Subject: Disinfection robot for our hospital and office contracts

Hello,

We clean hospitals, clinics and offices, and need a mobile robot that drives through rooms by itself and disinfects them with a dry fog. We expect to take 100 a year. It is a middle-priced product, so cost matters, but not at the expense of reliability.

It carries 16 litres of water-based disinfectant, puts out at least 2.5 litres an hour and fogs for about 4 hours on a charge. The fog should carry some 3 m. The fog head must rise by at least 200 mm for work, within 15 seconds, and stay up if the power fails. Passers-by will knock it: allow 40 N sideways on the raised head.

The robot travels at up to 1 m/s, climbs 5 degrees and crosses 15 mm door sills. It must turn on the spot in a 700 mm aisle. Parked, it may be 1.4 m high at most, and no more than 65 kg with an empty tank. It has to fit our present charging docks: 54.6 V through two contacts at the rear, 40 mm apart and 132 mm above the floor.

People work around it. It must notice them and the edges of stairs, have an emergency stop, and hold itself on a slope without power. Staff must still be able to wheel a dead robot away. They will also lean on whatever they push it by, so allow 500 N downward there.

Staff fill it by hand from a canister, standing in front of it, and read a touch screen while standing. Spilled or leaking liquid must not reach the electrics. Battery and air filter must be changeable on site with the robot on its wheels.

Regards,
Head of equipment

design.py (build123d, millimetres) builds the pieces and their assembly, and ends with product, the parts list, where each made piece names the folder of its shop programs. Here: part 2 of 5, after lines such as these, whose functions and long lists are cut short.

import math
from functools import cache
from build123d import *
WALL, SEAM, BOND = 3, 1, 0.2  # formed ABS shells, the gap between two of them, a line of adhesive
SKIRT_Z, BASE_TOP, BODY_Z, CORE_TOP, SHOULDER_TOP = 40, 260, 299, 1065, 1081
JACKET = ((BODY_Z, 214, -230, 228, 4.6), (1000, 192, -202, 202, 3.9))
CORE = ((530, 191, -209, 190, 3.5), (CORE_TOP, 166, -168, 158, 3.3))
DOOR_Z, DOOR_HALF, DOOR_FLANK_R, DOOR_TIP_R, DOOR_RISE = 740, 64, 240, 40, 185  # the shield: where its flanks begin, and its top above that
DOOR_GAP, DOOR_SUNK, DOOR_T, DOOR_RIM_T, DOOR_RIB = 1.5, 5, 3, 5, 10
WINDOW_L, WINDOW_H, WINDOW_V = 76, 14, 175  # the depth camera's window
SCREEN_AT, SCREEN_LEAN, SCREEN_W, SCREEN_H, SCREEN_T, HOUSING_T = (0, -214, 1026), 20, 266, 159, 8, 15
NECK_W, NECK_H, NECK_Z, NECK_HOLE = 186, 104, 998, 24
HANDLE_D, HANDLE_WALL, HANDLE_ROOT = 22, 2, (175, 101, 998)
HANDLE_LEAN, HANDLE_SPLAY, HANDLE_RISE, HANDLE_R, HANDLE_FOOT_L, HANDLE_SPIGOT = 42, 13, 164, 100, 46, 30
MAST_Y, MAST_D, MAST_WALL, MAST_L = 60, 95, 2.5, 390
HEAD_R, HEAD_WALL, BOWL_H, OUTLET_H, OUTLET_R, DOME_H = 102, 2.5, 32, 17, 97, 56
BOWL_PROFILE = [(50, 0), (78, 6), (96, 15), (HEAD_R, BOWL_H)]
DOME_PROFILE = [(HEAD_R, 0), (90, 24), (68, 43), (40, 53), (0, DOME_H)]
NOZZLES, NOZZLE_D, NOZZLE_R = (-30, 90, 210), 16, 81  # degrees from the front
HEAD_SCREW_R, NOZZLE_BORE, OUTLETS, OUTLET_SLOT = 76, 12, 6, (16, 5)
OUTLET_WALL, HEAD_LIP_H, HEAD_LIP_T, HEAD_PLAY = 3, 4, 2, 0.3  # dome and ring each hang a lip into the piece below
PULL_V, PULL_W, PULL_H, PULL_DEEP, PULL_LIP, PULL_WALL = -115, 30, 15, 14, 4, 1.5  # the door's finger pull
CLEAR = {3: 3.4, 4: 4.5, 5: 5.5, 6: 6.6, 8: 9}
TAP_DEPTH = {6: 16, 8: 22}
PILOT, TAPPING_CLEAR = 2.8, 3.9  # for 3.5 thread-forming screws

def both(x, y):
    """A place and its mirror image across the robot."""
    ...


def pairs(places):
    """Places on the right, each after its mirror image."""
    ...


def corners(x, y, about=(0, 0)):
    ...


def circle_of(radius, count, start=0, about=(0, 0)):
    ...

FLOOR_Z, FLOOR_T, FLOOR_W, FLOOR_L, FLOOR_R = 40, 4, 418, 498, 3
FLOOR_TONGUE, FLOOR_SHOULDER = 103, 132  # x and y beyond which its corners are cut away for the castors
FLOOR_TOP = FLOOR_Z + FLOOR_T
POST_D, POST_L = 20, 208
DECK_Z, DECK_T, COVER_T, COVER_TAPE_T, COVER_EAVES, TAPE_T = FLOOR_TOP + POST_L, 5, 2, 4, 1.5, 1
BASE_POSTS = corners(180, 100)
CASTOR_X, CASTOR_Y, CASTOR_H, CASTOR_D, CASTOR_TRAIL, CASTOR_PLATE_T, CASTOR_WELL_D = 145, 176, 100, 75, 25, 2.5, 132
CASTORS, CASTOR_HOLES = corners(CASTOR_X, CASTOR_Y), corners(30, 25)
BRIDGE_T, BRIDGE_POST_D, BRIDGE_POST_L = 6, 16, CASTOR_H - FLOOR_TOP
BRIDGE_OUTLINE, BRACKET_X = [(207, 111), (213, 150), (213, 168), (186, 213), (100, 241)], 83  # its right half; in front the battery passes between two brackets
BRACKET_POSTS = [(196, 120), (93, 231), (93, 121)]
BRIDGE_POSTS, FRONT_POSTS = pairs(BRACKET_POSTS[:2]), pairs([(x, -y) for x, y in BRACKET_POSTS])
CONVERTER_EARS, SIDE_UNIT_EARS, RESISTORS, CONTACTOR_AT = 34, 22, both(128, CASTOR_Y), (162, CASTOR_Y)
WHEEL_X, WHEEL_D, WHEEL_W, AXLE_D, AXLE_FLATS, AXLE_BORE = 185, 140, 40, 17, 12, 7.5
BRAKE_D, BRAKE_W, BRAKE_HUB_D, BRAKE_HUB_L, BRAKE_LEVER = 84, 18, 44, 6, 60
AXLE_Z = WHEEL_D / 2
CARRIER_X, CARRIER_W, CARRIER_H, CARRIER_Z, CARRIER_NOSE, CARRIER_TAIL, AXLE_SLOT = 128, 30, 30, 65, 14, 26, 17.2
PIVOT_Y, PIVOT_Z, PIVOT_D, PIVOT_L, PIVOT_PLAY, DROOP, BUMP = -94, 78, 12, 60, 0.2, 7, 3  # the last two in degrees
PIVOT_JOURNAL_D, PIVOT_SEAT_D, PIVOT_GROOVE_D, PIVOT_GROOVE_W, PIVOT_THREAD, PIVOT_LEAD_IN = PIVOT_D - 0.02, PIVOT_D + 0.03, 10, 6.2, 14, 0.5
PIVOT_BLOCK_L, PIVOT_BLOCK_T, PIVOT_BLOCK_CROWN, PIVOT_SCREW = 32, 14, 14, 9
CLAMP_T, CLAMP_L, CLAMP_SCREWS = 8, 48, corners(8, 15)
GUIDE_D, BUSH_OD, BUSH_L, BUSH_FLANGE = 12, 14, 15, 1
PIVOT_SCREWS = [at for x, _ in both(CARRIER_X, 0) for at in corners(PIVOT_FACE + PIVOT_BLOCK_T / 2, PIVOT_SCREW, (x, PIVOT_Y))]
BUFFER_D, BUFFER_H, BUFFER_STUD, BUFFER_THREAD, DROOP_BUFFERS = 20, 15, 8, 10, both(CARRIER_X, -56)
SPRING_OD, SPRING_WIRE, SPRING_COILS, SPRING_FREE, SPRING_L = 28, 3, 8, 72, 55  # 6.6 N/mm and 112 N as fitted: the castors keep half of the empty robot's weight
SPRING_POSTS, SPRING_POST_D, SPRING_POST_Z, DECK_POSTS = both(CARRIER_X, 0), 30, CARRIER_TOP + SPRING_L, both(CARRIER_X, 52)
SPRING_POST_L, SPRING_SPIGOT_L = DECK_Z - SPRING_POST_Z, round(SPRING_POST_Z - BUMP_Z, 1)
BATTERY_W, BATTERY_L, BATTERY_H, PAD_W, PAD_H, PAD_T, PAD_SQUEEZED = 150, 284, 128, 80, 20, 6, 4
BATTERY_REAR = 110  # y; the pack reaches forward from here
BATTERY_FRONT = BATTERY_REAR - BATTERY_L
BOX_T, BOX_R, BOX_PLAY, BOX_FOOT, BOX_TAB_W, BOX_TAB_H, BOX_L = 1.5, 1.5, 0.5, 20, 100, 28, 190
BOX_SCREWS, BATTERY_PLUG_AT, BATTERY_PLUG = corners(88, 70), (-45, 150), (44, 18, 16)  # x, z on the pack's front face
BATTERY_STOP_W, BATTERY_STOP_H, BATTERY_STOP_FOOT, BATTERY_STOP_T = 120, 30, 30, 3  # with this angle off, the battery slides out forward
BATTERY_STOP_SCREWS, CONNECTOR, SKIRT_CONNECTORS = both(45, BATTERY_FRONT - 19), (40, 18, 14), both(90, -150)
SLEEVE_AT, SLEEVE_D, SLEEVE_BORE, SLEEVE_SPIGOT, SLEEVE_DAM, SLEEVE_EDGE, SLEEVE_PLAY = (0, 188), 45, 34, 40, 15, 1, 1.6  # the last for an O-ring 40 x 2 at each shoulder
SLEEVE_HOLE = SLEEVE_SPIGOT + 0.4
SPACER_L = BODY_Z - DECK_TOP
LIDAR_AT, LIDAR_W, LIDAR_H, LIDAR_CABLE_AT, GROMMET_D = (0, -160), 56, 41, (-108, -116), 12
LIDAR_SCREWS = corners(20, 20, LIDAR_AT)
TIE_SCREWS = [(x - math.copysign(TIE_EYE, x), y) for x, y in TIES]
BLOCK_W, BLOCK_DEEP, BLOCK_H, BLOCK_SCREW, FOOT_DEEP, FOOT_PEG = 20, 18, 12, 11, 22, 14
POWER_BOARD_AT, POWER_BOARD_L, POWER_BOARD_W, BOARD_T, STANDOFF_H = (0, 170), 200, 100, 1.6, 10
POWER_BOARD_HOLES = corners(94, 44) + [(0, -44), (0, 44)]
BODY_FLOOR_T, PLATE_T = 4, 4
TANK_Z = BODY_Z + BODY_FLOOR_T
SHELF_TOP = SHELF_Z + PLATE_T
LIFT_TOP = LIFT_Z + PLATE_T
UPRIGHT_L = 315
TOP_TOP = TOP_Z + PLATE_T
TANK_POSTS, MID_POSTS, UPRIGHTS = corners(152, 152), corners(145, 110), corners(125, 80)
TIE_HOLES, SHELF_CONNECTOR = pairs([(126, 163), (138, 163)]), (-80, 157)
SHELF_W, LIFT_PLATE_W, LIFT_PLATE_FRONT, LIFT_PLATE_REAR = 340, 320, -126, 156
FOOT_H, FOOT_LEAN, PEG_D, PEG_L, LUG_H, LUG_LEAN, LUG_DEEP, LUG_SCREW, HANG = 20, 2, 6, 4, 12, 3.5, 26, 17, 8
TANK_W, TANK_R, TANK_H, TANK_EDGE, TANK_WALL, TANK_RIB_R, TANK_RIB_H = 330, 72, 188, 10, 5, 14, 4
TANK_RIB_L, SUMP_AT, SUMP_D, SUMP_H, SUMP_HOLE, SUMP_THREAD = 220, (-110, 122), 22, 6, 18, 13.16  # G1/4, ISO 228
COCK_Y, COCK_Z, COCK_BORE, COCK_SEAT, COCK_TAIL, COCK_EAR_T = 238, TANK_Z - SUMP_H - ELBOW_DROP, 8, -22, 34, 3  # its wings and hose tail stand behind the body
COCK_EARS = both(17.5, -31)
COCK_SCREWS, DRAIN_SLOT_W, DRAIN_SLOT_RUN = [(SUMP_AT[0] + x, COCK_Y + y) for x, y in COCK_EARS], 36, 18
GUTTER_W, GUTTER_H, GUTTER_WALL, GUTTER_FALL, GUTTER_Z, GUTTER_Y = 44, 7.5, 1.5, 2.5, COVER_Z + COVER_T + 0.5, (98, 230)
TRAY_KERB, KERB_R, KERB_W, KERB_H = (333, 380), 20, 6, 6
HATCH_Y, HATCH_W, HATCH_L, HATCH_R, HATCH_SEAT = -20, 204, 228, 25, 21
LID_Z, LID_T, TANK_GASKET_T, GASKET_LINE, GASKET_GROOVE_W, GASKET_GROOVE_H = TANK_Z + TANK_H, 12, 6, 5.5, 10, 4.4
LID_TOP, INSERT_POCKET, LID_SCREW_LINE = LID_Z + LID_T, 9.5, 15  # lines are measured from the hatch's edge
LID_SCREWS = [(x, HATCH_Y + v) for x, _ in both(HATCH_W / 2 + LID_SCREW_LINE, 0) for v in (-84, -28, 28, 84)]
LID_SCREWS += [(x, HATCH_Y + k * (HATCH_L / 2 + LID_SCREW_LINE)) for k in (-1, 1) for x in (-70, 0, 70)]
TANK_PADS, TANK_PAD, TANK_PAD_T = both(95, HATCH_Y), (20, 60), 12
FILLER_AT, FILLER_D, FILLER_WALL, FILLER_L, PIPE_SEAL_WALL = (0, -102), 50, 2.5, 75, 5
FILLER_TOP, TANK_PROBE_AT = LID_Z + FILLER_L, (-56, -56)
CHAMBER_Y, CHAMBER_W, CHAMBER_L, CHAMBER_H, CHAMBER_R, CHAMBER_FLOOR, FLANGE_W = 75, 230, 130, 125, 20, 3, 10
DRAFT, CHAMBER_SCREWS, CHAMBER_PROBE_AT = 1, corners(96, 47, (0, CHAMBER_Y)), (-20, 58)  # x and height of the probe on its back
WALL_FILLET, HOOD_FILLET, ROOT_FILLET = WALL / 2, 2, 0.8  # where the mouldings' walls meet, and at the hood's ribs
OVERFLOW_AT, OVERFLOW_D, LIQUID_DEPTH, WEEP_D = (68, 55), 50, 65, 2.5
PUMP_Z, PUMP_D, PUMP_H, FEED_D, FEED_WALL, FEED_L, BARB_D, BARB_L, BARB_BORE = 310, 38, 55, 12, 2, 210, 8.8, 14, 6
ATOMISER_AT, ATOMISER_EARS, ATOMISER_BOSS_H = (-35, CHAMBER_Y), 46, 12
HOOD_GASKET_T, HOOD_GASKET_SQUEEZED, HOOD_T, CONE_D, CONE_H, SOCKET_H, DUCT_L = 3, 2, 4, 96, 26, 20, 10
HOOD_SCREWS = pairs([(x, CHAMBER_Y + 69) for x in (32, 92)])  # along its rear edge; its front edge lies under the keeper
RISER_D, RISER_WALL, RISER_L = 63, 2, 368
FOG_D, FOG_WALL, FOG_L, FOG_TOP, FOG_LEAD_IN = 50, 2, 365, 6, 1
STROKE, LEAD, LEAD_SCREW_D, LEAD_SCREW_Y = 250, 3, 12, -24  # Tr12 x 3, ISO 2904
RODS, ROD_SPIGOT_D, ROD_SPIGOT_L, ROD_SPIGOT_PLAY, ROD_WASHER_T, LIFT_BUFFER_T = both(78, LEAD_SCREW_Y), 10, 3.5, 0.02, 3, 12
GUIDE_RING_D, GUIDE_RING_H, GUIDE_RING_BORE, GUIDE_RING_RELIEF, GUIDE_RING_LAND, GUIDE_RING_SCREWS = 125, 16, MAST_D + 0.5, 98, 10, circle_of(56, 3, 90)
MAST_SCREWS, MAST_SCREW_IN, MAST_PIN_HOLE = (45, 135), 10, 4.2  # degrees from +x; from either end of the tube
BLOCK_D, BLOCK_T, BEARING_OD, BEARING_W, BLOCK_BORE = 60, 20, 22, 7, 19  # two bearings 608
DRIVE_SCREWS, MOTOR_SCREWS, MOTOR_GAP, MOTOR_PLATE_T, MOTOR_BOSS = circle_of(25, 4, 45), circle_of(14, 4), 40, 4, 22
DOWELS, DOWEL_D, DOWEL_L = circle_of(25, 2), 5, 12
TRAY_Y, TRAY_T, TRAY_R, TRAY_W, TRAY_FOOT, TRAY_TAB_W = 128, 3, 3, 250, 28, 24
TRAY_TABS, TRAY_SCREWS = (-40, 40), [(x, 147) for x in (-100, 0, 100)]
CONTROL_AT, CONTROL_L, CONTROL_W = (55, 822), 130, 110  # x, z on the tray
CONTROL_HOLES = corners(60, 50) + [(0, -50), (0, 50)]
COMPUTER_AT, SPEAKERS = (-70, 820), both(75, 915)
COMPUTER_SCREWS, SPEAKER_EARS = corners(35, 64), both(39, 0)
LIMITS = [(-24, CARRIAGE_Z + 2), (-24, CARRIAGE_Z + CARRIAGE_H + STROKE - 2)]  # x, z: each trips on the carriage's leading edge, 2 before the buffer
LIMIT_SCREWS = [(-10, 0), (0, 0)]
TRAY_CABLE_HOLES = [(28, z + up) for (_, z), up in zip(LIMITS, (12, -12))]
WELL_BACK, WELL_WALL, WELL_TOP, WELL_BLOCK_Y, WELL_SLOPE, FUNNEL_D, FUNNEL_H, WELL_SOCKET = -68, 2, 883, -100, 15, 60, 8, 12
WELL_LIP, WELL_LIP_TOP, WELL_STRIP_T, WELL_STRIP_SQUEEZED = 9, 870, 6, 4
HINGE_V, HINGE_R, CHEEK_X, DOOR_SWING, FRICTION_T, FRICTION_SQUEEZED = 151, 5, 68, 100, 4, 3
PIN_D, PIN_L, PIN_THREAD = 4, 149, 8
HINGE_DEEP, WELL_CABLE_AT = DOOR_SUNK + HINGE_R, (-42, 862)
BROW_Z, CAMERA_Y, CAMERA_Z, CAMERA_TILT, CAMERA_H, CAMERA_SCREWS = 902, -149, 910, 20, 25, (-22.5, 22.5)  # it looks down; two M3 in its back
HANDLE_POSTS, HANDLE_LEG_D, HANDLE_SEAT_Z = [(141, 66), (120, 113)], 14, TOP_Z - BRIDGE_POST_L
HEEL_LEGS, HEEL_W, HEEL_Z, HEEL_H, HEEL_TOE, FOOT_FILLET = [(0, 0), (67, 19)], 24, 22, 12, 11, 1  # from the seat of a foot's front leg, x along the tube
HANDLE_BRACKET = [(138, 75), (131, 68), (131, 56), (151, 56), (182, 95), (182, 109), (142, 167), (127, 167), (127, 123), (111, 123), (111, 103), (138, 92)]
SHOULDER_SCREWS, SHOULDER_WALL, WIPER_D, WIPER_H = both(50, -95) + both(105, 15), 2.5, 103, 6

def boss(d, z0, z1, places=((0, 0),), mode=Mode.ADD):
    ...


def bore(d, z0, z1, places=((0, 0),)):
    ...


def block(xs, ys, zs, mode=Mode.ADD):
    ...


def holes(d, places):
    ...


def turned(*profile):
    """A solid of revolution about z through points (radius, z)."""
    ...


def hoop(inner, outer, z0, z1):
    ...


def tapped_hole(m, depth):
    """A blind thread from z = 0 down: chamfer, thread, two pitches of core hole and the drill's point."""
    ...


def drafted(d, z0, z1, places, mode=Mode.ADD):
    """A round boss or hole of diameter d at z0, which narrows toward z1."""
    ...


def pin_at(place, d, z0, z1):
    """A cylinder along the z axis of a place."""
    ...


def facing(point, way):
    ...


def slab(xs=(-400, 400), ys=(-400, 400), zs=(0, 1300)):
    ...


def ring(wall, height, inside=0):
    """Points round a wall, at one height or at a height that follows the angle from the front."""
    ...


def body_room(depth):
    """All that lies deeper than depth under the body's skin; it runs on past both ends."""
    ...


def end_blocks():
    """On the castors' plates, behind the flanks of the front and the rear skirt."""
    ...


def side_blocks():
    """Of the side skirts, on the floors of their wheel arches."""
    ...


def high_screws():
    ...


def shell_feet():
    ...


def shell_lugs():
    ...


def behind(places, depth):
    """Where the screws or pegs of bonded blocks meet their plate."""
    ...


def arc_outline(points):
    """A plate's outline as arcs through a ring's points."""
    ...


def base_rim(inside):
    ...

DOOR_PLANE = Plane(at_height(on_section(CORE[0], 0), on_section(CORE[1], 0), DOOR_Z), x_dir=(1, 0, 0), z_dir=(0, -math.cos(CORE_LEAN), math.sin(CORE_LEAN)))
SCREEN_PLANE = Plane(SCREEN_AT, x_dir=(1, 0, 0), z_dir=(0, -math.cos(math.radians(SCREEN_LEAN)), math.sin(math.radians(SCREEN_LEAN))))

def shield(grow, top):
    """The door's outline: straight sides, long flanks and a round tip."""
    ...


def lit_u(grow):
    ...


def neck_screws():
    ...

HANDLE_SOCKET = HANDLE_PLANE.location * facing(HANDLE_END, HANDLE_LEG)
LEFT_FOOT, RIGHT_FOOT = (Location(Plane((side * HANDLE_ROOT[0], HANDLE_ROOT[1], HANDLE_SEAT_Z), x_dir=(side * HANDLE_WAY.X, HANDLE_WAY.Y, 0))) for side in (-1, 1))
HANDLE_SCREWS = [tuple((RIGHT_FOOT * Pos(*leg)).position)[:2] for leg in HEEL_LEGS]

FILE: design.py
@cache
def handle_foot_as_cast():
    """The right one. Its two legs pass through the collar and stand on the frame; its spigot is bonded into the tube."""
    socket, (toe, heel) = RIGHT_FOOT.inverse() * HANDLE_SOCKET, map(Vector, HEEL_LEGS)
    outer, spigot, root = HANDLE_D / 2, HANDLE_D / 2 - HANDLE_WALL - BOND, -FOOT_FILLET / 2
    with BuildPart() as foot:
        with BuildSketch(Plane(socket * Plane.XZ.location)) as half:
            Polygon((0, -HANDLE_FOOT_L), (outer, -HANDLE_FOOT_L), (outer, root), (spigot, root), (spigot, HANDLE_SPIGOT - 1), (spigot - 1, HANDLE_SPIGOT), (0, HANDLE_SPIGOT), align=None)
            fillet(half.vertices().sort_by_distance((spigot, root))[0], FOOT_FILLET)
        revolve(axis=Axis(socket.position, Plane(socket).z_dir))
        split(bisect_by=Plane.XY.offset(HEEL_Z))
        with BuildSketch(Plane.XY.offset(HEEL_Z)):  # heel
            SlotCenterPoint((toe + heel) / 2, heel, HEEL_W)
        extrude(amount=HEEL_H)
        split(bisect_by=Plane.YZ.offset(-HEEL_TOE))  # a flat for the gate
        add(RIGHT_FOOT.inverse() * body_room(-0.6), mode=Mode.SUBTRACT)
        boss(HANDLE_LEG_D, 0, HEEL_Z + HEEL_H / 2, HEEL_LEGS)
        fillet(foot.edges(Select.NEW), FOOT_FILLET)
    return foot.part


def make_right_handle_foot():
    with BuildPart() as foot:
        add(handle_foot_as_cast())
        bore(CLEAR[6], 0, HEEL_Z + HEEL_H, HEEL_LEGS)
    return foot.part


def make_left_handle_foot():
    with BuildPart() as foot:
        add(make_right_handle_foot())
        mirror(about=Plane.XZ, mode=Mode.REPLACE)
    return foot.part


def make_handle_bracket():
    """Hangs under the top plate on two posts and carries a foot of the handle."""
    with BuildPart() as bracket:
        with BuildSketch() as flat:
            Polygon(*HANDLE_BRACKET, align=None)
            fillet(flat.vertices(), 4)
            holes(CLEAR[6], HANDLE_POSTS)
            holes(6, HANDLE_SCREWS)  # tapped
        extrude(amount=BRIDGE_T)
    return bracket.part


def make_screen_housing():
    back = SCREEN_PLANE.offset(-HOUSING_T)
    with BuildPart() as housing:
        with BuildSketch(Plane.XZ.offset(150)):
            with Locations((0, NECK_Z)):
                RectangleRounded(NECK_W, NECK_H, 16)
                RectangleRounded(NECK_W - 5, NECK_H - 5, 13.5, mode=Mode.SUBTRACT)
        extrude(amount=100)
        add([pin_at(place, 9, 0, 80) for place in neck_screws()])
        split(bisect_by=back.offset(1), keep=Keep.BOTTOM)
        add(body_room(-0.1), mode=Mode.SUBTRACT)
        with BuildSketch(back):
            RectangleRounded(SCREEN_W - 7, SCREEN_H - 7, 5)
        with BuildSketch(SCREEN_PLANE.offset(-SCREEN_T - 1)):
            RectangleRounded(SCREEN_W + 3.5, SCREEN_H + 3.5, 6)
        loft()
        with BuildSketch(SCREEN_PLANE):
            RectangleRounded(SCREEN_W + 3.5, SCREEN_H + 3.5, 6)
        extrude(amount=-SCREEN_T - 1)
        with BuildSketch(SCREEN_PLANE):
            RectangleRounded(SCREEN_W + 0.8, SCREEN_H + 0.8, 4.4)
        extrude(amount=-SCREEN_T, mode=Mode.SUBTRACT)
        with BuildSketch(SCREEN_PLANE):  # the screen is taped to the ledge round this pocket
            RectangleRounded(SCREEN_W - 18, SCREEN_H - 18, 6)
        extrude(amount=2.5 - HOUSING_T, mode=Mode.SUBTRACT)
        with BuildSketch(SCREEN_PLANE):
            with Locations((0, -20)):
                RectangleRounded(100, 56, 8)
        extrude(amount=-HOUSING_T - 1, mode=Mode.SUBTRACT)
        add([pin_at(place, PILOT, 0, WALL + 11.5) for place in neck_screws()], mode=Mode.SUBTRACT)
    return housing.part


# ================================================================ filler door


HINGE, BARREL = facing((0, HINGE_V, -HINGE_DEEP), (1, 0, 0)), DOOR_HALF - 1 - FRICTION_SQUEEZED


def make_door():
    """In the door's plane: x across, y up the front, z out of the robot. Its top edge is the hinge's barrel."""
    back, seat, top = -DOOR_SUNK - DOOR_T, -DOOR_SUNK - DOOR_RIM_T, HINGE_V - 14
    with BuildPart() as door:
        extrude(Pos(0, 0, seat) * shield(-DOOR_GAP, DOOR_RISE), amount=DOOR_RIM_T, dir=(0, 0, 1))
        extrude(Pos(0, 0, seat) * shield(-DOOR_GAP - 4.5, top), amount=DOOR_RIB, dir=(0, 0, -1))  # a flange that enters the well
        extrude(Pos(0, 0, back) * shield(-DOOR_GAP - 7, top - 2.5), amount=20, dir=(0, 0, -1), mode=Mode.SUBTRACT)
        block((-DOOR_HALF, DOOR_HALF), (HINGE_V, DOOR_RISE), (seat, 0), Mode.SUBTRACT)
        add(pin_at(HINGE, 2 * HINGE_R, -BARREL, BARREL))
        add(pin_at(HINGE, PIN_D + 0.5, -BARREL, BARREL), mode=Mode.SUBTRACT)
        for way in (-1, 1):
            block((way * BARREL, way * DOOR_HALF), (HINGE_V - HINGE_R - 1, HINGE_V), (seat, 0), Mode.SUBTRACT)  # room for a friction ring
            block((way * 38.5, way * 41.5), (24, top - 1), (seat - DOOR_RIB, back))  # rib
        for grow, top, bottom, mode in ((2 * PULL_WALL, back, -DOOR_SUNK - PULL_DEEP - PULL_WALL, Mode.ADD), (0, back, -DOOR_SUNK - PULL_DEEP, Mode.SUBTRACT)):
            with BuildSketch(Plane.XY.offset(top)):  # the finger hooks down behind the pull's lower lip
                with Locations((0, PULL_V - PULL_LIP / 2)):
                    SlotOverall(PULL_W + 1 + grow, PULL_H + PULL_LIP + grow)
            extrude(amount=bottom - top, mode=mode)
        with BuildSketch():
            with Locations((0, PULL_V - 0.5)):
                SlotOverall(PULL_W, PULL_H)
        extrude(amount=back, mode=Mode.SUBTRACT)
        extrude(lit_u(0.25), amount=20, dir=(0, 0, -1), mode=Mode.SUBTRACT)
    return door.part


def make_door_lens():
    """From the door's back at z = 0."""
    with BuildPart() as lens:
        extrude(lit_u(0), amount=DOOR_T, dir=(0, 0, 1))
        extrude(lit_u(3.5), amount=2, dir=(0, 0, -1))
        block((-21, 21), (-90, -76), (-2, 0))  # seat of the LED module
    return lens.part


def make_door_pin():
    """M4 at both ends: two lock nuts draw the brow's cheeks onto the friction rings."""
    with BuildPart() as pin:
        boss(PIN_D, 0, PIN_L)
    return pin.part


def make_camera_window():
    with BuildPart() as window:
        with BuildSketch():
            SlotOverall(WINDOW_L, WINDOW_H)
        extrude(amount=DOOR_T)
    return window.part


WELL_SILL_Y, WELL_RIM, WELL_SIDE = -193, DOOR_PLANE.offset(-DOOR_SUNK - DOOR_RIM_T), DOOR_HALF - DOOR_GAP


def opening(grow, y):
    """The door's opening in the front shell, as a face at that y."""
    return (Plane.XZ.offset(-y) * Pos(0, DOOR_Z) * shield(grow, DOOR_RISE)).face()


def well_body(inside):
    """The door's outline, falling toward the back, and the funnel round the filler pipe."""
    fall = Vector(0, 1, -math.tan(math.radians(WELL_SLOPE)))
    rim, throat, wall = FUNNEL_D / 2 + WELL_WALL - inside, FILLER_D / 2 - 0.8, WELL_WALL - inside
    with BuildPart() as body:
        add(Solid.extrude(opening(-DOOR_GAP - inside, WELL_SILL_Y).moved(Location(fall * -5)), fall * (WELL_BACK - inside - WELL_SILL_Y + 5)))
        split(bisect_by=Plane.XY.offset(WELL_TOP - inside), keep=Keep.BOTTOM)
        with Locations((*FILLER_AT, FILLER_TOP)):
            add(turned((0, -wall), (throat + 1.5 * wall, -wall), (rim, FUNNEL_H - wall / 2), (rim, 60), (0, 60)))
    return body.part


def round_the_opening(inner, outer):
    """A U between two outlines of the opening, drawn through the front of the body."""
    return Solid.extrude((opening(outer, -220) - opening(inner, -220)).face(), (0, 70, 0)) & slab(zs=(0, WELL_LIP_TOP))


def well_blocks():
    return [Pos(side * (WELL_SIDE + BOND / 2), WELL_BLOCK_Y, LIFT_TOP) * Rot(0, 0, 90 + side * 90) for side in (-1, 1)]


def make_filler_well():
    """The pocket behind the door is the tank's funnel. Its sill lies lower than the fan, so too much runs out at the front."""
    lip = split(round_the_opening(-DOOR_GAP - 1.5, WELL_LIP) & body_room(WALL + WELL_STRIP_SQUEEZED), WELL_RIM.offset(-4))
    with BuildPart() as well:
        add(well_body(0))
        split(bisect_by=WELL_RIM, keep=Keep.BOTTOM)
        add(lip)
        boss(FILLER_D + 2 * WELL_WALL + 0.2, FILLER_TOP - WELL_SOCKET, FILLER_TOP, [FILLER_AT])
        add(well_body(WELL_WALL), mode=Mode.SUBTRACT)
        extrude(WELL_RIM * shield(0, DOOR_RISE), amount=20, dir=WELL_RIM.z_dir, mode=Mode.SUBTRACT)  # the door shuts on this step
        bore(FILLER_D + 0.3, FILLER_TOP - WELL_SOCKET, FILLER_TOP, [FILLER_AT])
        add(pin_at(facing((WELL_CABLE_AT[0], WELL_BACK, WELL_CABLE_AT[1]), (0, 1, 0)), 6, -5, 1), mode=Mode.SUBTRACT)
    return well.part


CAMERA = Pos(0, CAMERA_Y, CAMERA_Z) * Rot(CAMERA_TILT, 0, 0)


def camera_back():
    return [facing((x, CAMERA_H / 2, CAMERA_H / 2), (0, 1, 0)) for x in CAMERA_SCREWS]


def make_brow():
    """Stands on the well: it frames the camera's window, carries the camera and the hinge, and stops the open door."""
    door, back, cheek, shelf = DOOR_PLANE.location, -DOOR_SUNK - DOOR_T, BARREL + FRICTION_SQUEEZED, (BROW_Z - 3, BROW_Z)
    with BuildPart() as brow:
        add(door * slab((1 - DOOR_HALF, DOOR_HALF - 1), (HINGE_V + HINGE_R + 1, DOOR_RISE + 7), (back, -DOOR_SUNK)))
        block((-CHEEK_X, CHEEK_X), (-174, -126), shelf)
        seat = [slab((-32, 32), (CAMERA_H / 2, CAMERA_H / 2 + 3), (-20, 20))] + [slab((x - 2, x + 2), (-CAMERA_H / 2, CAMERA_H / 2), (-20, 0)) for x in (-30, 30)]
        add([(CAMERA * wall) & slab(zs=(BROW_Z - 1, 1300)) for wall in seat])
        for way in (-1, 1):
            add(door * slab(sorted((way * cheek, way * CHEEK_X)), (HINGE_V - 7, HINGE_V + 10), (-HINGE_DEEP - 10, 3.6 - HINGE_DEEP)))
            block((way * 30, way * 54), (-162, -140), (WELL_TOP + BOND / 2, WELL_TOP + 2.5))
            block((way * 40, way * 44), (-162, -140), (WELL_TOP + 1, BROW_Z - 1))
        add([pin_at(CAMERA * place, CLEAR[3], 0, 3) for place in camera_back()], mode=Mode.SUBTRACT)
        add(pin_at(door * HINGE, PIN_D + 0.3, -PIN_L, PIN_L), mode=Mode.SUBTRACT)
        with BuildSketch(DOOR_PLANE):
            with Locations((0, WINDOW_V)):
                SlotOverall(WINDOW_L + 0.2, WINDOW_H + 0.2)
        extrude(amount=back - 0.1, mode=Mode.SUBTRACT)
    return brow.part


# ================================================================ head

HEAD_SCREWS = circle_of(HEAD_SCREW_R, 3, 30 + 30)
PLUG_D, PLUG_L = MAST_D - 2 * MAST_WALL - 0.6, 26


def head_wall(profile, way):
    """The half section of a shell of revolution through a profile; its inside lies to that side of the profile's run."""
    outer = Edge.make_spline([Vector(r, 0, z) for r, z in profile])
    steps = [k / 8 for k in range(9)]
    inner = [outer @ t + (outer % t).cross(Vector(0, way, 0)) * HEAD_WALL for t in steps]
    for k in (0, -1):  # the ends are cut level, or on the axis
        r, z = profile[k]
        inner[k] = Vector(0, 0, z - HEAD_WALL) if r == 0 else Vector(r - HEAD_WALL, 0, z) if r == HEAD_R else inner[k]
    return Face(Wire([outer, Edge.make_line(outer @ 1, inner[-1]), Edge.make_spline(inner), Edge.make_line(inner[0], outer @ 0)]))


def make_head_bowl():
    """Plugs into the mast and carries the fog tube, into which its floor drains."""
    screws, throat = mast_screws(-MAST_SCREW_IN, MAST_D / 2), FOG_D / 2 - FOG_WALL
    over_the_floor = Pos(0, 0, HEAD_WALL / 4) * turned((0, 0), *BOWL_PROFILE, (0, BOWL_H))  # the screws' bosses start within the wall
    with BuildPart() as bowl:
        revolve(head_wall(BOWL_PROFILE, 1), Axis.Z)
        add(turned((0, -PLUG_L), (PLUG_D / 2 - 1, -PLUG_L), (PLUG_D / 2, 1 - PLUG_L), (PLUG_D / 2, 0), (BOWL_PROFILE[0][0] + 1, 0), (BOWL_PROFILE[0][0] + 1, 2), (0, 2)))
        add(turned((FOG_D / 2 + 4, -PLUG_L), (PLUG_D / 2 - 3, -PLUG_L), (PLUG_D / 2 - 3, -3.5), (FOG_D / 2 + 4, -3.5)), mode=Mode.SUBTRACT)
        add([pin_at(place, 10, -21, -4) for place in screws])
        add([pin_at(Pos(x, y), 12, 0, BOWL_H) & over_the_floor for x, y in HEAD_SCREWS])
        bore(FOG_D + 0.3, -PLUG_L, -FOG_TOP)
        add(turned((0, -FOG_TOP), (throat, -FOG_TOP), (throat, -1), (PLUG_D / 2, 2), (0, 2)), mode=Mode.SUBTRACT)
        bore(7.5, 0, BOWL_H - 4, HEAD_SCREWS)
        bore(TAPPING_CLEAR, 0, BOWL_H, HEAD_SCREWS)
        add([pin_at(place, PILOT, -14.5, 0) for place in screws], mode=Mode.SUBTRACT)
    return bowl.part


DOME_LIP_R = OUTLET_R - OUTLET_WALL - HEAD_PLAY


def make_outlet_ring():
    """Its lip enters the bowl, and the dome's enters it: condensate drips past both joints."""
    inner, lip = OUTLET_R - OUTLET_WALL, HEAD_R - HEAD_WALL - HEAD_PLAY
    with BuildPart() as band:
        add(turned((inner, 0), (HEAD_R - 1, 0), (HEAD_R - 1, 1.5), (OUTLET_R, 1.5), (OUTLET_R, OUTLET_H - 1.5), (HEAD_R - 1, OUTLET_H - 1.5),
            (HEAD_R - 1, OUTLET_H), (inner, OUTLET_H)))
        add(hoop(lip - HEAD_LIP_T, lip, -HEAD_LIP_H, 0))
        with BuildSketch():
            with PolarLocations((HEAD_SCREW_R + OUTLET_R) / 2 - 3.5, 3, 60):
                SlotOverall(OUTLET_R - HEAD_SCREW_R + 3, 10)
        extrude(amount=OUTLET_H)
        add(hoop(DOME_LIP_R - HEAD_LIP_T - 1, inner, OUTLET_H - HEAD_LIP_H - 1, OUTLET_H), mode=Mode.SUBTRACT)
        bore(TAPPING_CLEAR, 0, OUTLET_H, HEAD_SCREWS)
        for k in range(OUTLETS):
            with BuildSketch(Plane.XZ.rotated((0, 0, 360 * k / OUTLETS)).offset(OUTLET_R - 9)):
                with Locations((0, OUTLET_H / 2)):
                    SlotOverall(*OUTLET_SLOT)
            extrude(amount=12, mode=Mode.SUBTRACT)
    return band.part


def nozzle_places():
    curve = Edge.make_spline([Vector(r, 0, z) for r, z in DOME_PROFILE])
    t = min((k / 200 for k in range(200)), key=lambda t: abs((curve @ t).X - NOZZLE_R))
    return [Rot(0, 0, a - 90) * facing(curve @ t, Vector(0, 1, 0).cross(curve % t)) for a in NOZZLES]


def make_head_dome():
    with BuildPart() as dome:
        revolve(head_wall(DOME_PROFILE, 1), Axis.Z)
        boss(9, 0, 40, HEAD_SCREWS)
        beyond = Wire.make_polygon([(0, 0, DOME_H), (0, 0, 90), (120, 0, 90), (120, 0, 0), (HEAD_R, 0, 0)], close=False)
        revolve(Face(Wire([Edge.make_spline([Vector(r, 0, z) for r, z in DOME_PROFILE]), *beyond.edges()])), Axis.Z, mode=Mode.SUBTRACT)
        add(turned((DOME_LIP_R - HEAD_LIP_T, -HEAD_LIP_H), (DOME_LIP_R, -HEAD_LIP_H), (DOME_LIP_R, 16), (DOME_LIP_R - HEAD_LIP_T, 19)))  # drip lip
        add([pin_at(place, NOZZLE_D + 5, -9, -1.8) for place in nozzle_places()])
        add([pin_at(place, NOZZLE_D + 0.1, -10, 2) for place in nozzle_places()], mode=Mode.SUBTRACT)
        bore(PILOT, 0, 14, HEAD_SCREWS)
    return dome.part


def make_nozzle():
    """Narrows outward."""
    with BuildPart() as nozzle:
        add(turned((NOZZLE_BORE / 2, -0.3), (NOZZLE_D / 2, -0.6), (NOZZLE_D / 2, -9), (NOZZLE_D / 2 + 2, -9), (NOZZLE_D / 2 + 2, -10.5), (6.8, -10.5)))
    return nozzle.part


# ================================================================ base frame


def post(d, length, m):
    """Round bar, faced and tapped at both ends."""
    with BuildPart() as bar:
        boss(d, 0, length)
        chamfer(bar.edges().filter_by(GeomType.CIRCLE), 0.5)
        with Locations(Pos(0, 0, length), Rot(180, 0, 0)):
            add(tapped_hole(m, TAP_DEPTH[m]), mode=Mode.SUBTRACT)
    return bar.part


def make_frame_post():
    return post(POST_D, POST_L, 8)


def make_upright():
    return post(POST_D, UPRIGHT_L, 8)


def make_bridge_post():
    return post(BRIDGE_POST_D, BRIDGE_POST_L, 6)


def make_spring_post():
    """Hangs under the deck: its shoulder seats the spring, and its spigot meets the arm's buffer."""
    outer, spigot = SPRING_POST_D / 2, BUFFER_D / 2
    with BuildPart() as bar:
        add(turned((0, -SPRING_SPIGOT_L), (spigot - 0.5, -SPRING_SPIGOT_L), (spigot, 0.5 - SPRING_SPIGOT_L), (spigot, 0), (outer, 0), (outer, SPRING_POST_L - 0.5),
            (outer - 0.5, SPRING_POST_L), (0, SPRING_POST_L)))
        with Locations((0, 0, SPRING_POST_L)):
            add(tapped_hole(6, TAP_DEPTH[6]), mode=Mode.SUBTRACT)
    return bar.part


def make_guide_rod():
    """A spigot at each end enters a reamed hole."""
    spigot, end = (ROD_SPIGOT_D - ROD_SPIGOT_PLAY) / 2, UPRIGHT_L + ROD_SPIGOT_L
    with BuildPart() as rod:
        boss(GUIDE_D, 0, UPRIGHT_L)
        add(turned((0, -ROD_SPIGOT_L), (spigot - 0.5, -ROD_SPIGOT_L), (spigot, 0.5 - ROD_SPIGOT_L), (spigot, end - 0.5), (spigot - 0.5, end), (0, end)))
        with Locations(Pos(0, 0, end), Pos(0, 0, -ROD_SPIGOT_L) * Rot(180, 0, 0)):
            add(tapped_hole(6, TAP_DEPTH[6]), mode=Mode.SUBTRACT)
    return rod.part


def make_floor_plate():
    with BuildPart() as plate:
        with BuildSketch() as flat:
            Rectangle(FLOOR_W, FLOOR_L)
            holes(CASTOR_WELL_D, CASTORS)
            for x, y in ((FLOOR_TONGUE, CASTOR_Y), (CASTOR_X, FLOOR_SHOULDER)):
                with Locations(*corners(x + 60, y + 60)):
                    Rectangle(120, 120, mode=Mode.SUBTRACT)
            for x, half in ((WHEEL_X - WHEEL_W / 2 - 4, WHEEL_D / 2 + 6), (CARRIER_X + CARRIER_W / 2, BRAKE_D / 2 + 10), (CARRIER_X - CARRIER_W / 2 - 4, CLAMP_L / 2 + 6)):
                with Locations(*both(x + 60, 0)):  # room for the wheel, its brake and the axle clamp
                    Rectangle(120, 2 * half, mode=Mode.SUBTRACT)
            fillet(flat.vertices(), FLOOR_R)
            holes(CLEAR[8], BASE_POSTS + DECK_POSTS)
            holes(CLEAR[6], BRIDGE_POSTS + FRONT_POSTS + PIVOT_SCREWS)
            holes(CLEAR[5], behind(side_blocks(), BLOCK_SCREW))
            holes(4, BOX_SCREWS + BATTERY_STOP_SCREWS)  # these and the next are tapped
            holes(6, DROOP_BUFFERS)
        extrude(amount=FLOOR_T)
    return plate.part


def ears(places, reach):
    return [(x, y + k * reach) for x, y in places for k in (-1, 1)]


def castor_screws(castors):
    return [(x + u, y + v) for x, y in castors for u, v in CASTOR_HOLES]


SIDE_UNIT_SCREWS = ears([*RESISTORS, CONTACTOR_AT], SIDE_UNIT_EARS)
POWER_BOARD_SCREWS = [(POWER_BOARD_AT[0] + x, POWER_BOARD_AT[1] + y) for x, y in POWER_BOARD_HOLES]


def make_castor_bridge():
    """Over the rear castors; it carries the power board, the contactor and the braking resistors."""
    with BuildPart() as bridge:
        with BuildSketch() as flat:
            Polygon(*BRIDGE_OUTLINE, *[(-x, y) for x, y in BRIDGE_OUTLINE[::-1]], align=None)
            fillet(flat.vertices(), 8)
            holes(CLEAR[6], BRIDGE_POSTS)
            holes(CLEAR[5], [(x, y) for x, y in behind(end_blocks(), BLOCK_SCREW) if y > 0])
            holes(6, castor_screws(CASTORS[2:]))  # these and the next are tapped
            holes(4, SIDE_UNIT_SCREWS)
            holes(3, POWER_BOARD_SCREWS)
        extrude(amount=BRIDGE_T)
    return bridge.part


def make_castor_bracket():
    """Over a front castor, with a converter on top; it is turned over for the other side."""
    with BuildPart() as bracket:
        with BuildSketch() as flat:
            Polygon(*BRIDGE_OUTLINE, (BRACKET_X, BRIDGE_OUTLINE[-1][1]), (BRACKET_X, BRIDGE_OUTLINE[0][1]), align=None)
            fillet(flat.vertices(), 8)
            holes(CLEAR[6], BRACKET_POSTS)
            holes(CLEAR[5], [at for at in behind(end_blocks(), BLOCK_SCREW) if min(at) > 0])
            holes(6, castor_screws(CASTORS[3:]))  # these and the next are tapped
            holes(4, ears(CASTORS[3:], CONVERTER_EARS))
        extrude(amount=BRIDGE_T)
    return bracket.part


def carrier_outline():
    with BuildSketch() as outline:
        with Locations((0, CARRIER_TAIL)):
            RectangleRounded(CARRIER_W, CARRIER_TAIL - PIVOT_Y + CARRIER_NOSE, 3, align=(Align.CENTER, Align.MAX))
    return outline.sketch

def make_wheel_carrier():
    """The trailing arm: the slot takes the hub's axle on its flat, and the pivot pin is pressed into its nose."""
    with BuildPart() as carrier:
        extrude(carrier_outline(), amount=CARRIER_H)
        block((-CARRIER_W, CARRIER_W), (-AXLE_SLOT / 2, AXLE_SLOT / 2), (0, AXLE_Z + AXLE_FLATS / 2 - CARRIER_Z), Mode.SUBTRACT)
        add(pin_at(facing((0, PIVOT_Y, PIVOT_Z - CARRIER_Z), (1, 0, 0)), PIVOT_D, -CARRIER_W, CARRIER_W), mode=Mode.SUBTRACT)  # reamed H7
        chamfer(carrier.edges(Select.LAST).filter_by(GeomType.CIRCLE), PIVOT_LEAD_IN)
        with Locations(*[Pos(x, y) * Rot(180, 0, 0) for x, y in CLAMP_SCREWS]):
            add(tapped_hole(6, TAP_DEPTH[6]), mode=Mode.SUBTRACT)
        with Locations((0, 0, CARRIER_H)):
            add(tapped_hole(6, BUFFER_THREAD), mode=Mode.SUBTRACT)
        with Locations((0, PIVOT_Y, CARRIER_H)):
            add(tapped_hole(6, PIVOT_THREAD), mode=Mode.SUBTRACT)
    return carrier.part


def make_pivot_pin():
    """From its middle: the seat is 0.03 tight in the arm, and a set screw stands in its groove."""
    journal, seat, groove, end, arm = PIVOT_JOURNAL_D / 2, PIVOT_SEAT_D / 2, PIVOT_GROOVE_D / 2, PIVOT_L / 2, CARRIER_W / 2
    with BuildPart() as pin:
        add(turned((0, 0), (groove, 0), (groove, PIVOT_GROOVE_W / 2), (seat, PIVOT_GROOVE_W / 2), (seat, arm), (journal, arm), (journal, end - 1), (journal - 1, end), (0, end)))
        mirror(about=Plane.XY)
    return pin.part


def pivot_block_outline():
    with BuildSketch() as outline:
        with Locations((0, PIVOT_BLOCK_CROWN)):
            Rectangle(PIVOT_BLOCK_L, PIVOT_Z - FLOOR_TOP + PIVOT_BLOCK_CROWN, align=(Align.CENTER, Align.MAX))
        fillet(outline.vertices().group_by(Axis.Y)[-1], 6)
    return outline.sketch


PIVOT_BLOCK_THREADS = [facing((x, FLOOR_TOP - PIVOT_Z, PIVOT_BLOCK_T / 2), (0, -1, 0)) for x in (-PIVOT_SCREW, PIVOT_SCREW)]


def make_pivot_block():
    """z is the pivot's axis and y points up. Two of them are slid onto the pin, which lines them up, and then screwed down."""
    with BuildPart() as part:
        extrude(pivot_block_outline(), amount=PIVOT_BLOCK_T)
        add(bush_seat(PIVOT_BLOCK_T), mode=Mode.SUBTRACT)
        add([place * tapped_hole(6, TAP_DEPTH[6]) for place in PIVOT_BLOCK_THREADS], mode=Mode.SUBTRACT)
    return part.part


def bush_seat(height):
    """A reamed bore for a plain bush, with a lead-in at both ends."""
    r = BUSH_OD / 2
    return turned((0, 0), (r + 0.4, 0), (r, 0.4), (r, height - 0.4), (r + 0.4, height), (0, height))


def make_axle_clamp():
    """Bears on the axle's lower flat, 1 short of the carrier."""
    with BuildPart() as clamp:
        with BuildSketch():
            RectangleRounded(CARRIER_W, CLAMP_L, 6)
            holes(CLEAR[6], CLAMP_SCREWS)
        extrude(amount=CLAMP_T)
    return clamp.part


def tube(d, wall, length):
    with BuildPart() as pipe:
        boss(d, 0, length)
        bore(d - 2 * wall, 0, length)
    return pipe.part


def make_suspension_spring():
    return tube(SPRING_OD, SPRING_WIRE, SPRING_L)


BOX_HALF_W, BOX_REAR, BOX_H = BATTERY_W / 2 + BOX_PLAY, BATTERY_REAR + PAD_SQUEEZED, BATTERY_H + BOX_PLAY


def sheet_section(plane, outer, inner, bends, thickness, radius):
    """The section of a bent sheet between two faces; bends pairs each bend's inside corner with its outside corner."""
    with BuildSketch(plane) as section:
        Polygon(*outer, *inner[::-1], align=None)
        for column, r in ((0, radius), (1, radius + thickness)):
            fillet([v for v in section.vertices() if any((Vector(v) - Vector(*pair[column])).length < 1e-6 for pair in bends)], r)
    return section.sketch


def make_battery_box():
    """A tunnel for the battery, with a tab down its rear end."""
    t, w, l, h = BOX_T, BOX_HALF_W, BOX_REAR, BOX_H
    across = (
        [(w + BOX_FOOT, t), (w + t, t), (w + t, h + t), (-w - t, h + t), (-w - t, t), (-w - BOX_FOOT, t)],
        [(w + BOX_FOOT, 0), (w, 0), (w, h), (-w, h), (-w, 0), (-w - BOX_FOOT, 0)],
    )
    along = [(l + t, h - BOX_TAB_H), (l + t, h + t), (0, h + t)], [(l, h - BOX_TAB_H), (l, h), (0, h)]
    hat_bends = [((s * w, h), (s * (w + t), h + t)) for s in (-1, 1)] + [((s * (w + t), t), (s * w, 0)) for s in (-1, 1)]
    with BuildPart() as box:
        extrude(sheet_section(Plane.XZ, *across, hat_bends, t, BOX_R), amount=BOX_L / 2, both=True)
        extrude(sheet_section(Plane.YZ, *along, [((l, h), (l + t, h + t))], t, BOX_R), amount=BOX_TAB_W / 2, both=True)
        bore(CLEAR[5], 0, t, BOX_SCREWS)
    return box.part


def make_battery_stop():
    """From the battery's front face; two thumb screws hold it to the floor plate."""
    t = BATTERY_STOP_T
    faces = [(-BATTERY_STOP_FOOT, 0), (0, 0), (0, BATTERY_STOP_H)], [(-BATTERY_STOP_FOOT, t), (-t, t), (-t, BATTERY_STOP_H)]
    with BuildPart() as stop:
        extrude(sheet_section(Plane.YZ, *faces, [((-t, t), (0, 0))], t, t), amount=BATTERY_STOP_W / 2, both=True)
        bore(CLEAR[4], 0, t, [(x, y - BATTERY_FRONT) for x, y in BATTERY_STOP_SCREWS])
    return stop.part


def make_battery_pad():
    with BuildPart() as pad:
        with BuildSketch():
            RectangleRounded(PAD_W, PAD_H, 4)
        extrude(amount=PAD_T)
    return pad.part


def make_deck():
    with BuildPart() as deck:
        with BuildSketch():
            add(base_rim(WALL + 4))
            holes(CLEAR[8], BASE_POSTS + DECK_POSTS)
            holes(CLEAR[6], SPRING_POSTS)
            holes(CLEAR[5], high_screws())
            holes(CLEAR[3], LIDAR_SCREWS)
            holes(GROMMET_D, [LIDAR_CABLE_AT])
            holes(4, TIE_SCREWS)  # tapped
            holes(SLEEVE_HOLE, [SLEEVE_AT])
        extrude(amount=DECK_T)
    return deck.part


def make_gap_spacer():
    with BuildPart() as spacer:
        boss(POST_D, 0, SPACER_L)
        chamfer(spacer.edges().filter_by(GeomType.CIRCLE), 0.5)
        bore(CLEAR[8], 0, SPACER_L)
    return spacer.part


def make_cable_sleeve():
    """Leads the harness across the lidar gap, and its top is a dam against spills. The body bolts squeeze an O-ring between each shoulder and its plate's face."""
    inner, spigot, outer, top = SLEEVE_BORE / 2, SLEEVE_SPIGOT / 2, SLEEVE_D / 2, SPACER_L + SLEEVE_DAM
    with BuildPart() as sleeve:
        add(turned((inner, -DECK_T), (spigot, -DECK_T), (spigot, SLEEVE_PLAY), (outer, SLEEVE_PLAY), (outer, SPACER_L - SLEEVE_PLAY),
            (spigot, SPACER_L - SLEEVE_PLAY), (spigot, top), (inner, top)))
        fillet(sleeve.edges().filter_by(GeomType.CIRCLE).group_by(Axis.Z)[0] + sleeve.edges().filter_by(GeomType.CIRCLE).group_by(Axis.Z)[-1], SLEEVE_EDGE)
    return sleeve.part


def board(length, width, screws):
    with BuildPart() as bare:
        with BuildSketch():
            RectangleRounded(length, width, 3)
            holes(3.2, screws)
        extrude(amount=BOARD_T)
    return bare.part


def make_power_board():
    return board(POWER_BOARD_L, POWER_BOARD_W, POWER_BOARD_HOLES)


def make_control_board():
    return board(CONTROL_L, CONTROL_W, CONTROL_HOLES)


# ================================================================ body frame


def make_body_floor():
    with BuildPart() as plate:
        with BuildSketch():
            add(arc_outline(ring(JACKET, TANK_Z, WALL + 2.5)))
            holes(CLEAR[8], BASE_POSTS + TANK_POSTS)
            holes(PEG_D + 0.6, behind(shell_feet(), FOOT_PEG))
            holes(SLEEVE_HOLE, [SLEEVE_AT])
            holes(TAPPING_CLEAR, COCK_SCREWS)
            with Locations((SUMP_AT[0], SUMP_AT[1] + DRAIN_SLOT_RUN / 2)):  # the drain's elbow comes down through here, and so do leaks
                SlotCenterToCenter(DRAIN_SLOT_RUN, DRAIN_SLOT_W, rotation=90, mode=Mode.SUBTRACT)
        extrude(amount=BODY_FLOOR_T)
    return plate.part


def make_tray_kerb():
    """Stuck to the body floor round the tank and the sleeve, it makes a tray whose one outlet lies over the gutter."""
    with BuildPart() as kerb:
        with BuildSketch():
            for grow, mode in ((KERB_W, Mode.ADD), (0, Mode.SUBTRACT)):
                RectangleRounded(*(size + 2 * grow for size in TRAY_KERB), KERB_R + grow, mode=mode)
                with Locations(SLEEVE_AT):
                    Circle(SLEEVE_D / 2 + grow, mode=mode)
        extrude(amount=KERB_H)
    return kerb.part


def make_drain_gutter():
    """Hangs on the cock's two screws and leads what leaves the tray out over the rear skirt."""
    (front, rear), t = GUTTER_Y, GUTTER_WALL
    pillars, top = [(x, COCK_Y + y) for x, y in COCK_EARS], BODY_Z - COCK_EAR_T - GUTTER_Z
    with BuildPart() as gutter:
        block((-GUTTER_W / 2, GUTTER_W / 2), GUTTER_Y, (0, GUTTER_H))
        with BuildSketch(Plane.YZ):
            Polygon((front + t, t + GUTTER_FALL), (rear, t), (rear, GUTTER_H), (front + t, GUTTER_H), align=None)
        extrude(amount=GUTTER_W / 2 - t, both=True, mode=Mode.SUBTRACT)
        boss(10, 0, top, pillars)
        bore(PILOT, top - 12, top, pillars)
    return gutter.part


def make_shelf():
    with BuildPart() as plate:
        with BuildSketch():
            RectangleRounded(SHELF_W, SHELF_W, 18)
            with Locations((0, -86)):  # filler and probe stand on the tank lid here
                RectangleRounded(150, 110, 10, mode=Mode.SUBTRACT)
            holes(OVERFLOW_D + 2, [OVERFLOW_AT])
            holes(CLEAR[8], TANK_POSTS + MID_POSTS)
            holes(CLEAR[4], CHAMBER_SCREWS)
            holes(6, TIE_HOLES)  # the rising harness is tied here; its ties are left out
        extrude(amount=PLATE_T)
    return plate.part


def about_lead_screw(places):
    return [(x, LEAD_SCREW_Y + y) for x, y in places]


def about_mast(places):
    return [(x, MAST_Y + y) for x, y in places]


def make_lift_plate():
    with BuildPart() as plate:
        with BuildSketch():
            with Locations((0, (LIFT_PLATE_FRONT + LIFT_PLATE_REAR) / 2)):
                RectangleRounded(LIFT_PLATE_W, LIFT_PLATE_REAR - LIFT_PLATE_FRONT, 14)
            with Locations((0, WELL_BACK + 3 - 60)):  # room for the filler well
                RectangleRounded(2 * DOOR_HALF - 2, 120, 2, mode=Mode.SUBTRACT)
            holes(RISER_D + 2, [(0, MAST_Y)])
            holes(BLOCK_BORE, [(0, LEAD_SCREW_Y)])
            holes(CLEAR[8], MID_POSTS + UPRIGHTS)
            holes(ROD_SPIGOT_D, RODS)  # these and the next are reamed
            holes(DOWEL_D, about_lead_screw(DOWELS[:1]))
            with Locations(*about_lead_screw(DOWELS[1:])):  # the second dowel only clocks the bearing block
                SlotOverall(DOWEL_D + 3, DOWEL_D + 0.1, mode=Mode.SUBTRACT)
            holes(CLEAR[4], about_lead_screw(DRIVE_SCREWS))
            holes(CLEAR[5], behind(well_blocks(), BLOCK_SCREW))
            holes(4, TRAY_SCREWS)  # tapped
        extrude(amount=PLATE_T)
    return plate.part


def make_top_plate():
    with BuildPart() as plate:
        with BuildSketch():
            add(arc_outline(ring(CORE, TOP_TOP, WALL + 2.5)))
            holes(MAST_D + 4, [(0, MAST_Y)])
            holes(10, [(0, LEAD_SCREW_Y)])  # reamed for the lead screw's bush
            holes(CLEAR[8], UPRIGHTS)
            holes(ROD_SPIGOT_D, RODS)  # reamed
            holes(CLEAR[6], pairs(HANDLE_POSTS))
            with Locations(*[(x, TRAY_Y + TRAY_T / 2) for x in TRAY_TABS]):
                RectangleRounded(TRAY_TAB_W + 4, TRAY_T + 1, 1, mode=Mode.SUBTRACT)
            holes(4, SHOULDER_SCREWS + behind(shell_lugs(), LUG_SCREW) + about_mast(GUIDE_RING_SCREWS))  # tapped
        extrude(amount=PLATE_T)
    return plate.part


def on_tray(centres, pattern):
    return [(x + u, z + v) for x, z in centres for u, v in pattern]


TRAY_THREADS = on_tray([CONTROL_AT], CONTROL_HOLES) + on_tray(SPEAKERS, SPEAKER_EARS) + on_tray(LIMITS, LIMIT_SCREWS) + on_tray([COMPUTER_AT], COMPUTER_SCREWS)  # M3
TRAY_H = UPRIGHT_L - 1


def make_electronics_tray():
    """Stands on its foot; two tabs enter the top plate."""
    t = TRAY_T
    faces = [(TRAY_FOOT, 0), (0, 0), (0, TRAY_H)], [(TRAY_FOOT, t), (t, t), (t, TRAY_H)]
    with BuildPart() as tray:
        extrude(sheet_section(Plane.YZ, *faces, [((t, t), (0, 0))], t, TRAY_R), amount=TRAY_W / 2, both=True)
        for x in TRAY_TABS:
            block((x - TRAY_TAB_W / 2, x + TRAY_TAB_W / 2), (0, t), (TRAY_H, UPRIGHT_L + PLATE_T))
        bore(CLEAR[4], 0, t, [(x, y - TRAY_Y) for x, y in TRAY_SCREWS])
        with BuildSketch(Plane.XZ):
            with Locations(*[(x, z - LIFT_TOP) for x, z in TRAY_THREADS]):
                Circle(3 / 2)
            with Locations(*[(x, z - LIFT_TOP) for x, z in TRAY_CABLE_HOLES]):
                Circle(GROMMET_D / 2)
        extrude(amount=-t, mode=Mode.SUBTRACT)
    return tray.part


# ================================================================ tank and fogger


@cache
def tank_body(inside):
    """Drafted both ways from the mould's parting at half height."""
    with BuildPart() as body:
        with BuildSketch(Plane.XY.offset(TANK_H / 2)):
            RectangleRounded(TANK_W - 2 * inside, TANK_W - 2 * inside, TANK_R - inside)
        extrude(amount=TANK_H / 2 - inside, both=True, taper=1)
        fillet(body.edges().group_by(Axis.Z)[0] + body.edges().group_by(Axis.Z)[-1], TANK_EDGE - inside)
        with BuildSketch(Plane.XY.offset(TANK_RIB_H - TANK_RIB_R)):  # a rib keeps the floor flat; the last liquid runs round its ends
            SlotCenterToCenter(TANK_RIB_L, 2 * (TANK_RIB_R + inside), rotation=90)
            split(bisect_by=Plane.YZ)
        revolve(axis=Axis((0, 0, TANK_RIB_H - TANK_RIB_R), (0, 1, 0)), mode=Mode.SUBTRACT)
    return body.part


def hatch(grow):
    with BuildSketch() as outline:
        with Locations((0, HATCH_Y)):
            RectangleRounded(HATCH_W + 2 * grow, HATCH_L + 2 * grow, HATCH_R + grow)
    return outline.sketch


def tank_outside():
    """With a blind pocket for each insert M4 of the lid's screws."""
    with BuildPart() as body:
        add(tank_body(0))
        bore(5, TANK_H - INSERT_POCKET, TANK_H, LID_SCREWS)
    return body.part


def make_tank():
    """17.3 litres to the brim; its round corners lie between the four posts. The wall closes under every pocket, so no screw reaches the liquid."""
    with BuildPart() as tank:
        add(tank_body(0) - tank_body(TANK_WALL))
        with BuildPart(mode=Mode.PRIVATE) as cap:
            boss(5 + 2 * TANK_WALL, -INSERT_POCKET - TANK_WALL, -TANK_WALL / 2)
            fillet(cap.edges().group_by(Axis.Z)[0], TANK_WALL)
        with Locations(*[(x, y, TANK_H) for x, y in LID_SCREWS]):
            add(cap.part)
        bore(5, TANK_H - INSERT_POCKET, TANK_H, LID_SCREWS)
        extrude(Pos(0, 0, TANK_H / 2) * hatch(0), amount=TANK_H, mode=Mode.SUBTRACT)
        bore(SUMP_HOLE, 0, TANK_WALL, [SUMP_AT])
    return tank.part


def make_tank_gasket():
    half = GASKET_GROOVE_W / 2 - 0.5
    with BuildPart() as gasket:
        extrude(hatch(GASKET_LINE + half) - hatch(GASKET_LINE - half), amount=TANK_GASKET_T)
    return gasket.part


def make_tank_pad():
    """Two of them, under the shelf, keep the tank down."""
    with BuildPart() as pad:
        with BuildSketch():
            RectangleRounded(*TANK_PAD, 4)
        extrude(amount=TANK_PAD_T)
    return pad.part


LID_HOLES, LID_HOLE_D = [FILLER_AT, OVERFLOW_AT], FILLER_D + 2 * PIPE_SEAL_WALL


def make_tank_lid():
    """Is screwed down onto the tank's roof; its groove sets the gasket's squeeze."""
    with BuildPart() as lid:
        with BuildSketch():
            add(hatch(HATCH_SEAT))
            holes(LID_HOLE_D, LID_HOLES)
            holes(12, [TANK_PROBE_AT])  # tapped M12 x 1.5
            holes(CLEAR[5], LID_SCREWS)
        extrude(amount=LID_T)
        extrude(hatch(GASKET_LINE + GASKET_GROOVE_W / 2) - hatch(GASKET_LINE - GASKET_GROOVE_W / 2), amount=GASKET_GROOVE_H, mode=Mode.SUBTRACT)
    return lid.part


def chamber_outline(grow):
    with BuildSketch() as outline:
        with Locations((0, CHAMBER_Y)):
            RectangleRounded(CHAMBER_W + 2 * grow, CHAMBER_L + 2 * grow, CHAMBER_R + grow)
    return outline.sketch


ATOMISER_SCREWS = [(ATOMISER_AT[0], ATOMISER_AT[1] + k * ATOMISER_EARS) for k in (-1, 1)]
FEED_Z, BRIM = PUMP_Z + PUMP_H, CHAMBER_FLOOR + LIQUID_DEPTH
WEEP = facing((OVERFLOW_AT[0] - OVERFLOW_D / 2 - 1, OVERFLOW_AT[1], CHAMBER_FLOOR + 1.5), (-1, 0, 1))
CHAMBER_LEAN = math.tan(math.radians(DRAFT))
CHAMBER_PROBE = Location(Plane((CHAMBER_PROBE_AT[0], CHAMBER_Y + CHAMBER_L / 2 - (CHAMBER_H - CHAMBER_PROBE_AT[1]) * CHAMBER_LEAN, SHELF_TOP + CHAMBER_PROBE_AT[1]),
    x_dir=(1, 0, 0), z_dir=(0, 1, -CHAMBER_LEAN)))


def chamber_as_moulded():
    """The overflow pipe's rim keeps the liquid's depth steady; the pump is drawn out through that pipe."""
    below, top = LID_Z - SHELF_TOP, Plane.XY.offset(CHAMBER_H)
    with BuildPart() as chamber:
        extrude(top * chamber_outline(0), amount=-CHAMBER_H, taper=DRAFT)
        fillet(chamber.edges().group_by(Axis.Z)[0], WALL_FILLET + WALL)
        extrude(top * chamber_outline(FLANGE_W), amount=-WALL)
        fillet(chamber.edges(Select.NEW).filter_by_position(Axis.Z, 0, CHAMBER_H - WALL / 2), WALL_FILLET)
        drafted(11, CHAMBER_H - WALL, CHAMBER_H - 12, HOOD_SCREWS)
        extrude(top * chamber_outline(-WALL), amount=CHAMBER_FLOOR - CHAMBER_H, taper=DRAFT, mode=Mode.SUBTRACT)
        fillet(chamber.edges().filter_by_position(Axis.Z, CHAMBER_FLOOR - 0.1, CHAMBER_FLOOR + 0.1), WALL_FILLET)
        drafted(8, CHAMBER_FLOOR, CHAMBER_FLOOR + ATOMISER_BOSS_H, ATOMISER_SCREWS)
        drafted(8, CHAMBER_FLOOR, 14, CHAMBER_SCREWS)
        drafted(OVERFLOW_D + 2, CHAMBER_FLOOR, BRIM, [OVERFLOW_AT])
        fillet(chamber.edges(Select.LAST).filter_by(GeomType.CIRCLE).group_by(Axis.Z)[0], WALL_FILLET)
        drafted(OVERFLOW_D, 0, below, [OVERFLOW_AT])
        drafted(OVERFLOW_D - 4, below, BRIM, [OVERFLOW_AT], Mode.SUBTRACT)
        drafted(PILOT, CHAMBER_FLOOR + ATOMISER_BOSS_H, CHAMBER_FLOOR, ATOMISER_SCREWS, Mode.SUBTRACT)
        drafted(PILOT, 0, 11, CHAMBER_SCREWS, Mode.SUBTRACT)
        bore(5, CHAMBER_H - 9.5, CHAMBER_H, HOOD_SCREWS)  # inserts M4
    return chamber.part


def make_mist_chamber():
    with BuildPart() as chamber:
        add(chamber_as_moulded())
        add(pin_at(WEEP, WEEP_D, -8, 3), mode=Mode.SUBTRACT)  # when the pump stops, the chamber runs empty through here
    return chamber.part


def barb(z, way):
    """A tail for the feed hose, from its root."""
    r = BARB_D / 2
    return turned((0, z), (r, z), (r, z + way * (BARB_L - 3)), (r - 0.5, z + way * BARB_L), (0, z + way * BARB_L))


def make_feed_spout():
    """Hangs on the overflow pipe's rim, from z = 0: the feed rises inside that pipe and pours out beside it."""
    root, spout = FEED_Z + FEED_L - SHELF_TOP - BRIM, facing((0, 0, 12), (0, 1, 0))
    with BuildPart() as part:
        block((-OVERFLOW_D / 2 - 2.5, OVERFLOW_D / 2 + 2.5), (-4, 4), (-8, 4))
        add(turned((OVERFLOW_D / 2 - 3.9, 0), (OVERFLOW_D / 2 + 0.3, 0), (OVERFLOW_D / 2 + 0.3, -8), (OVERFLOW_D / 2 - 3.9, -8)), mode=Mode.SUBTRACT)
        boss(FEED_D + 3, root, 21)
        add([barb(root, -1), pin_at(spout, FEED_D + 2, 0, OVERFLOW_D / 2 + 10)])
        bore(BARB_BORE, root - BARB_L, 17)
        add(pin_at(spout, 8, 0, OVERFLOW_D), mode=Mode.SUBTRACT)
    return part.part


def make_hood_gasket():
    with BuildPart() as gasket:
        with BuildSketch():
            add(chamber_outline(FLANGE_W) - chamber_outline(-WALL))
            holes(CLEAR[4], HOOD_SCREWS)
        extrude(amount=HOOD_GASKET_T)
    return gasket.part


SOCKET_D = RISER_D + 2 * PIPE_SEAL_WALL


def hood_funnel():
    r, neck = RISER_D / 2 - RISER_WALL, HOOD_T + CONE_H
    with BuildPart() as funnel:
        with Locations((0, MAST_Y)):
            add(turned((0, 0), (CONE_D / 2 - 2.5, 0), (SOCKET_D / 2, neck - WALL), (r + 0.1, neck - WALL), (r, neck), (0, neck)))
        fillet(funnel.edges().filter_by(GeomType.CIRCLE).group_by(Axis.Z)[1].sort_by(SortBy.RADIUS)[-1], WALL_FILLET)
    return funnel.part
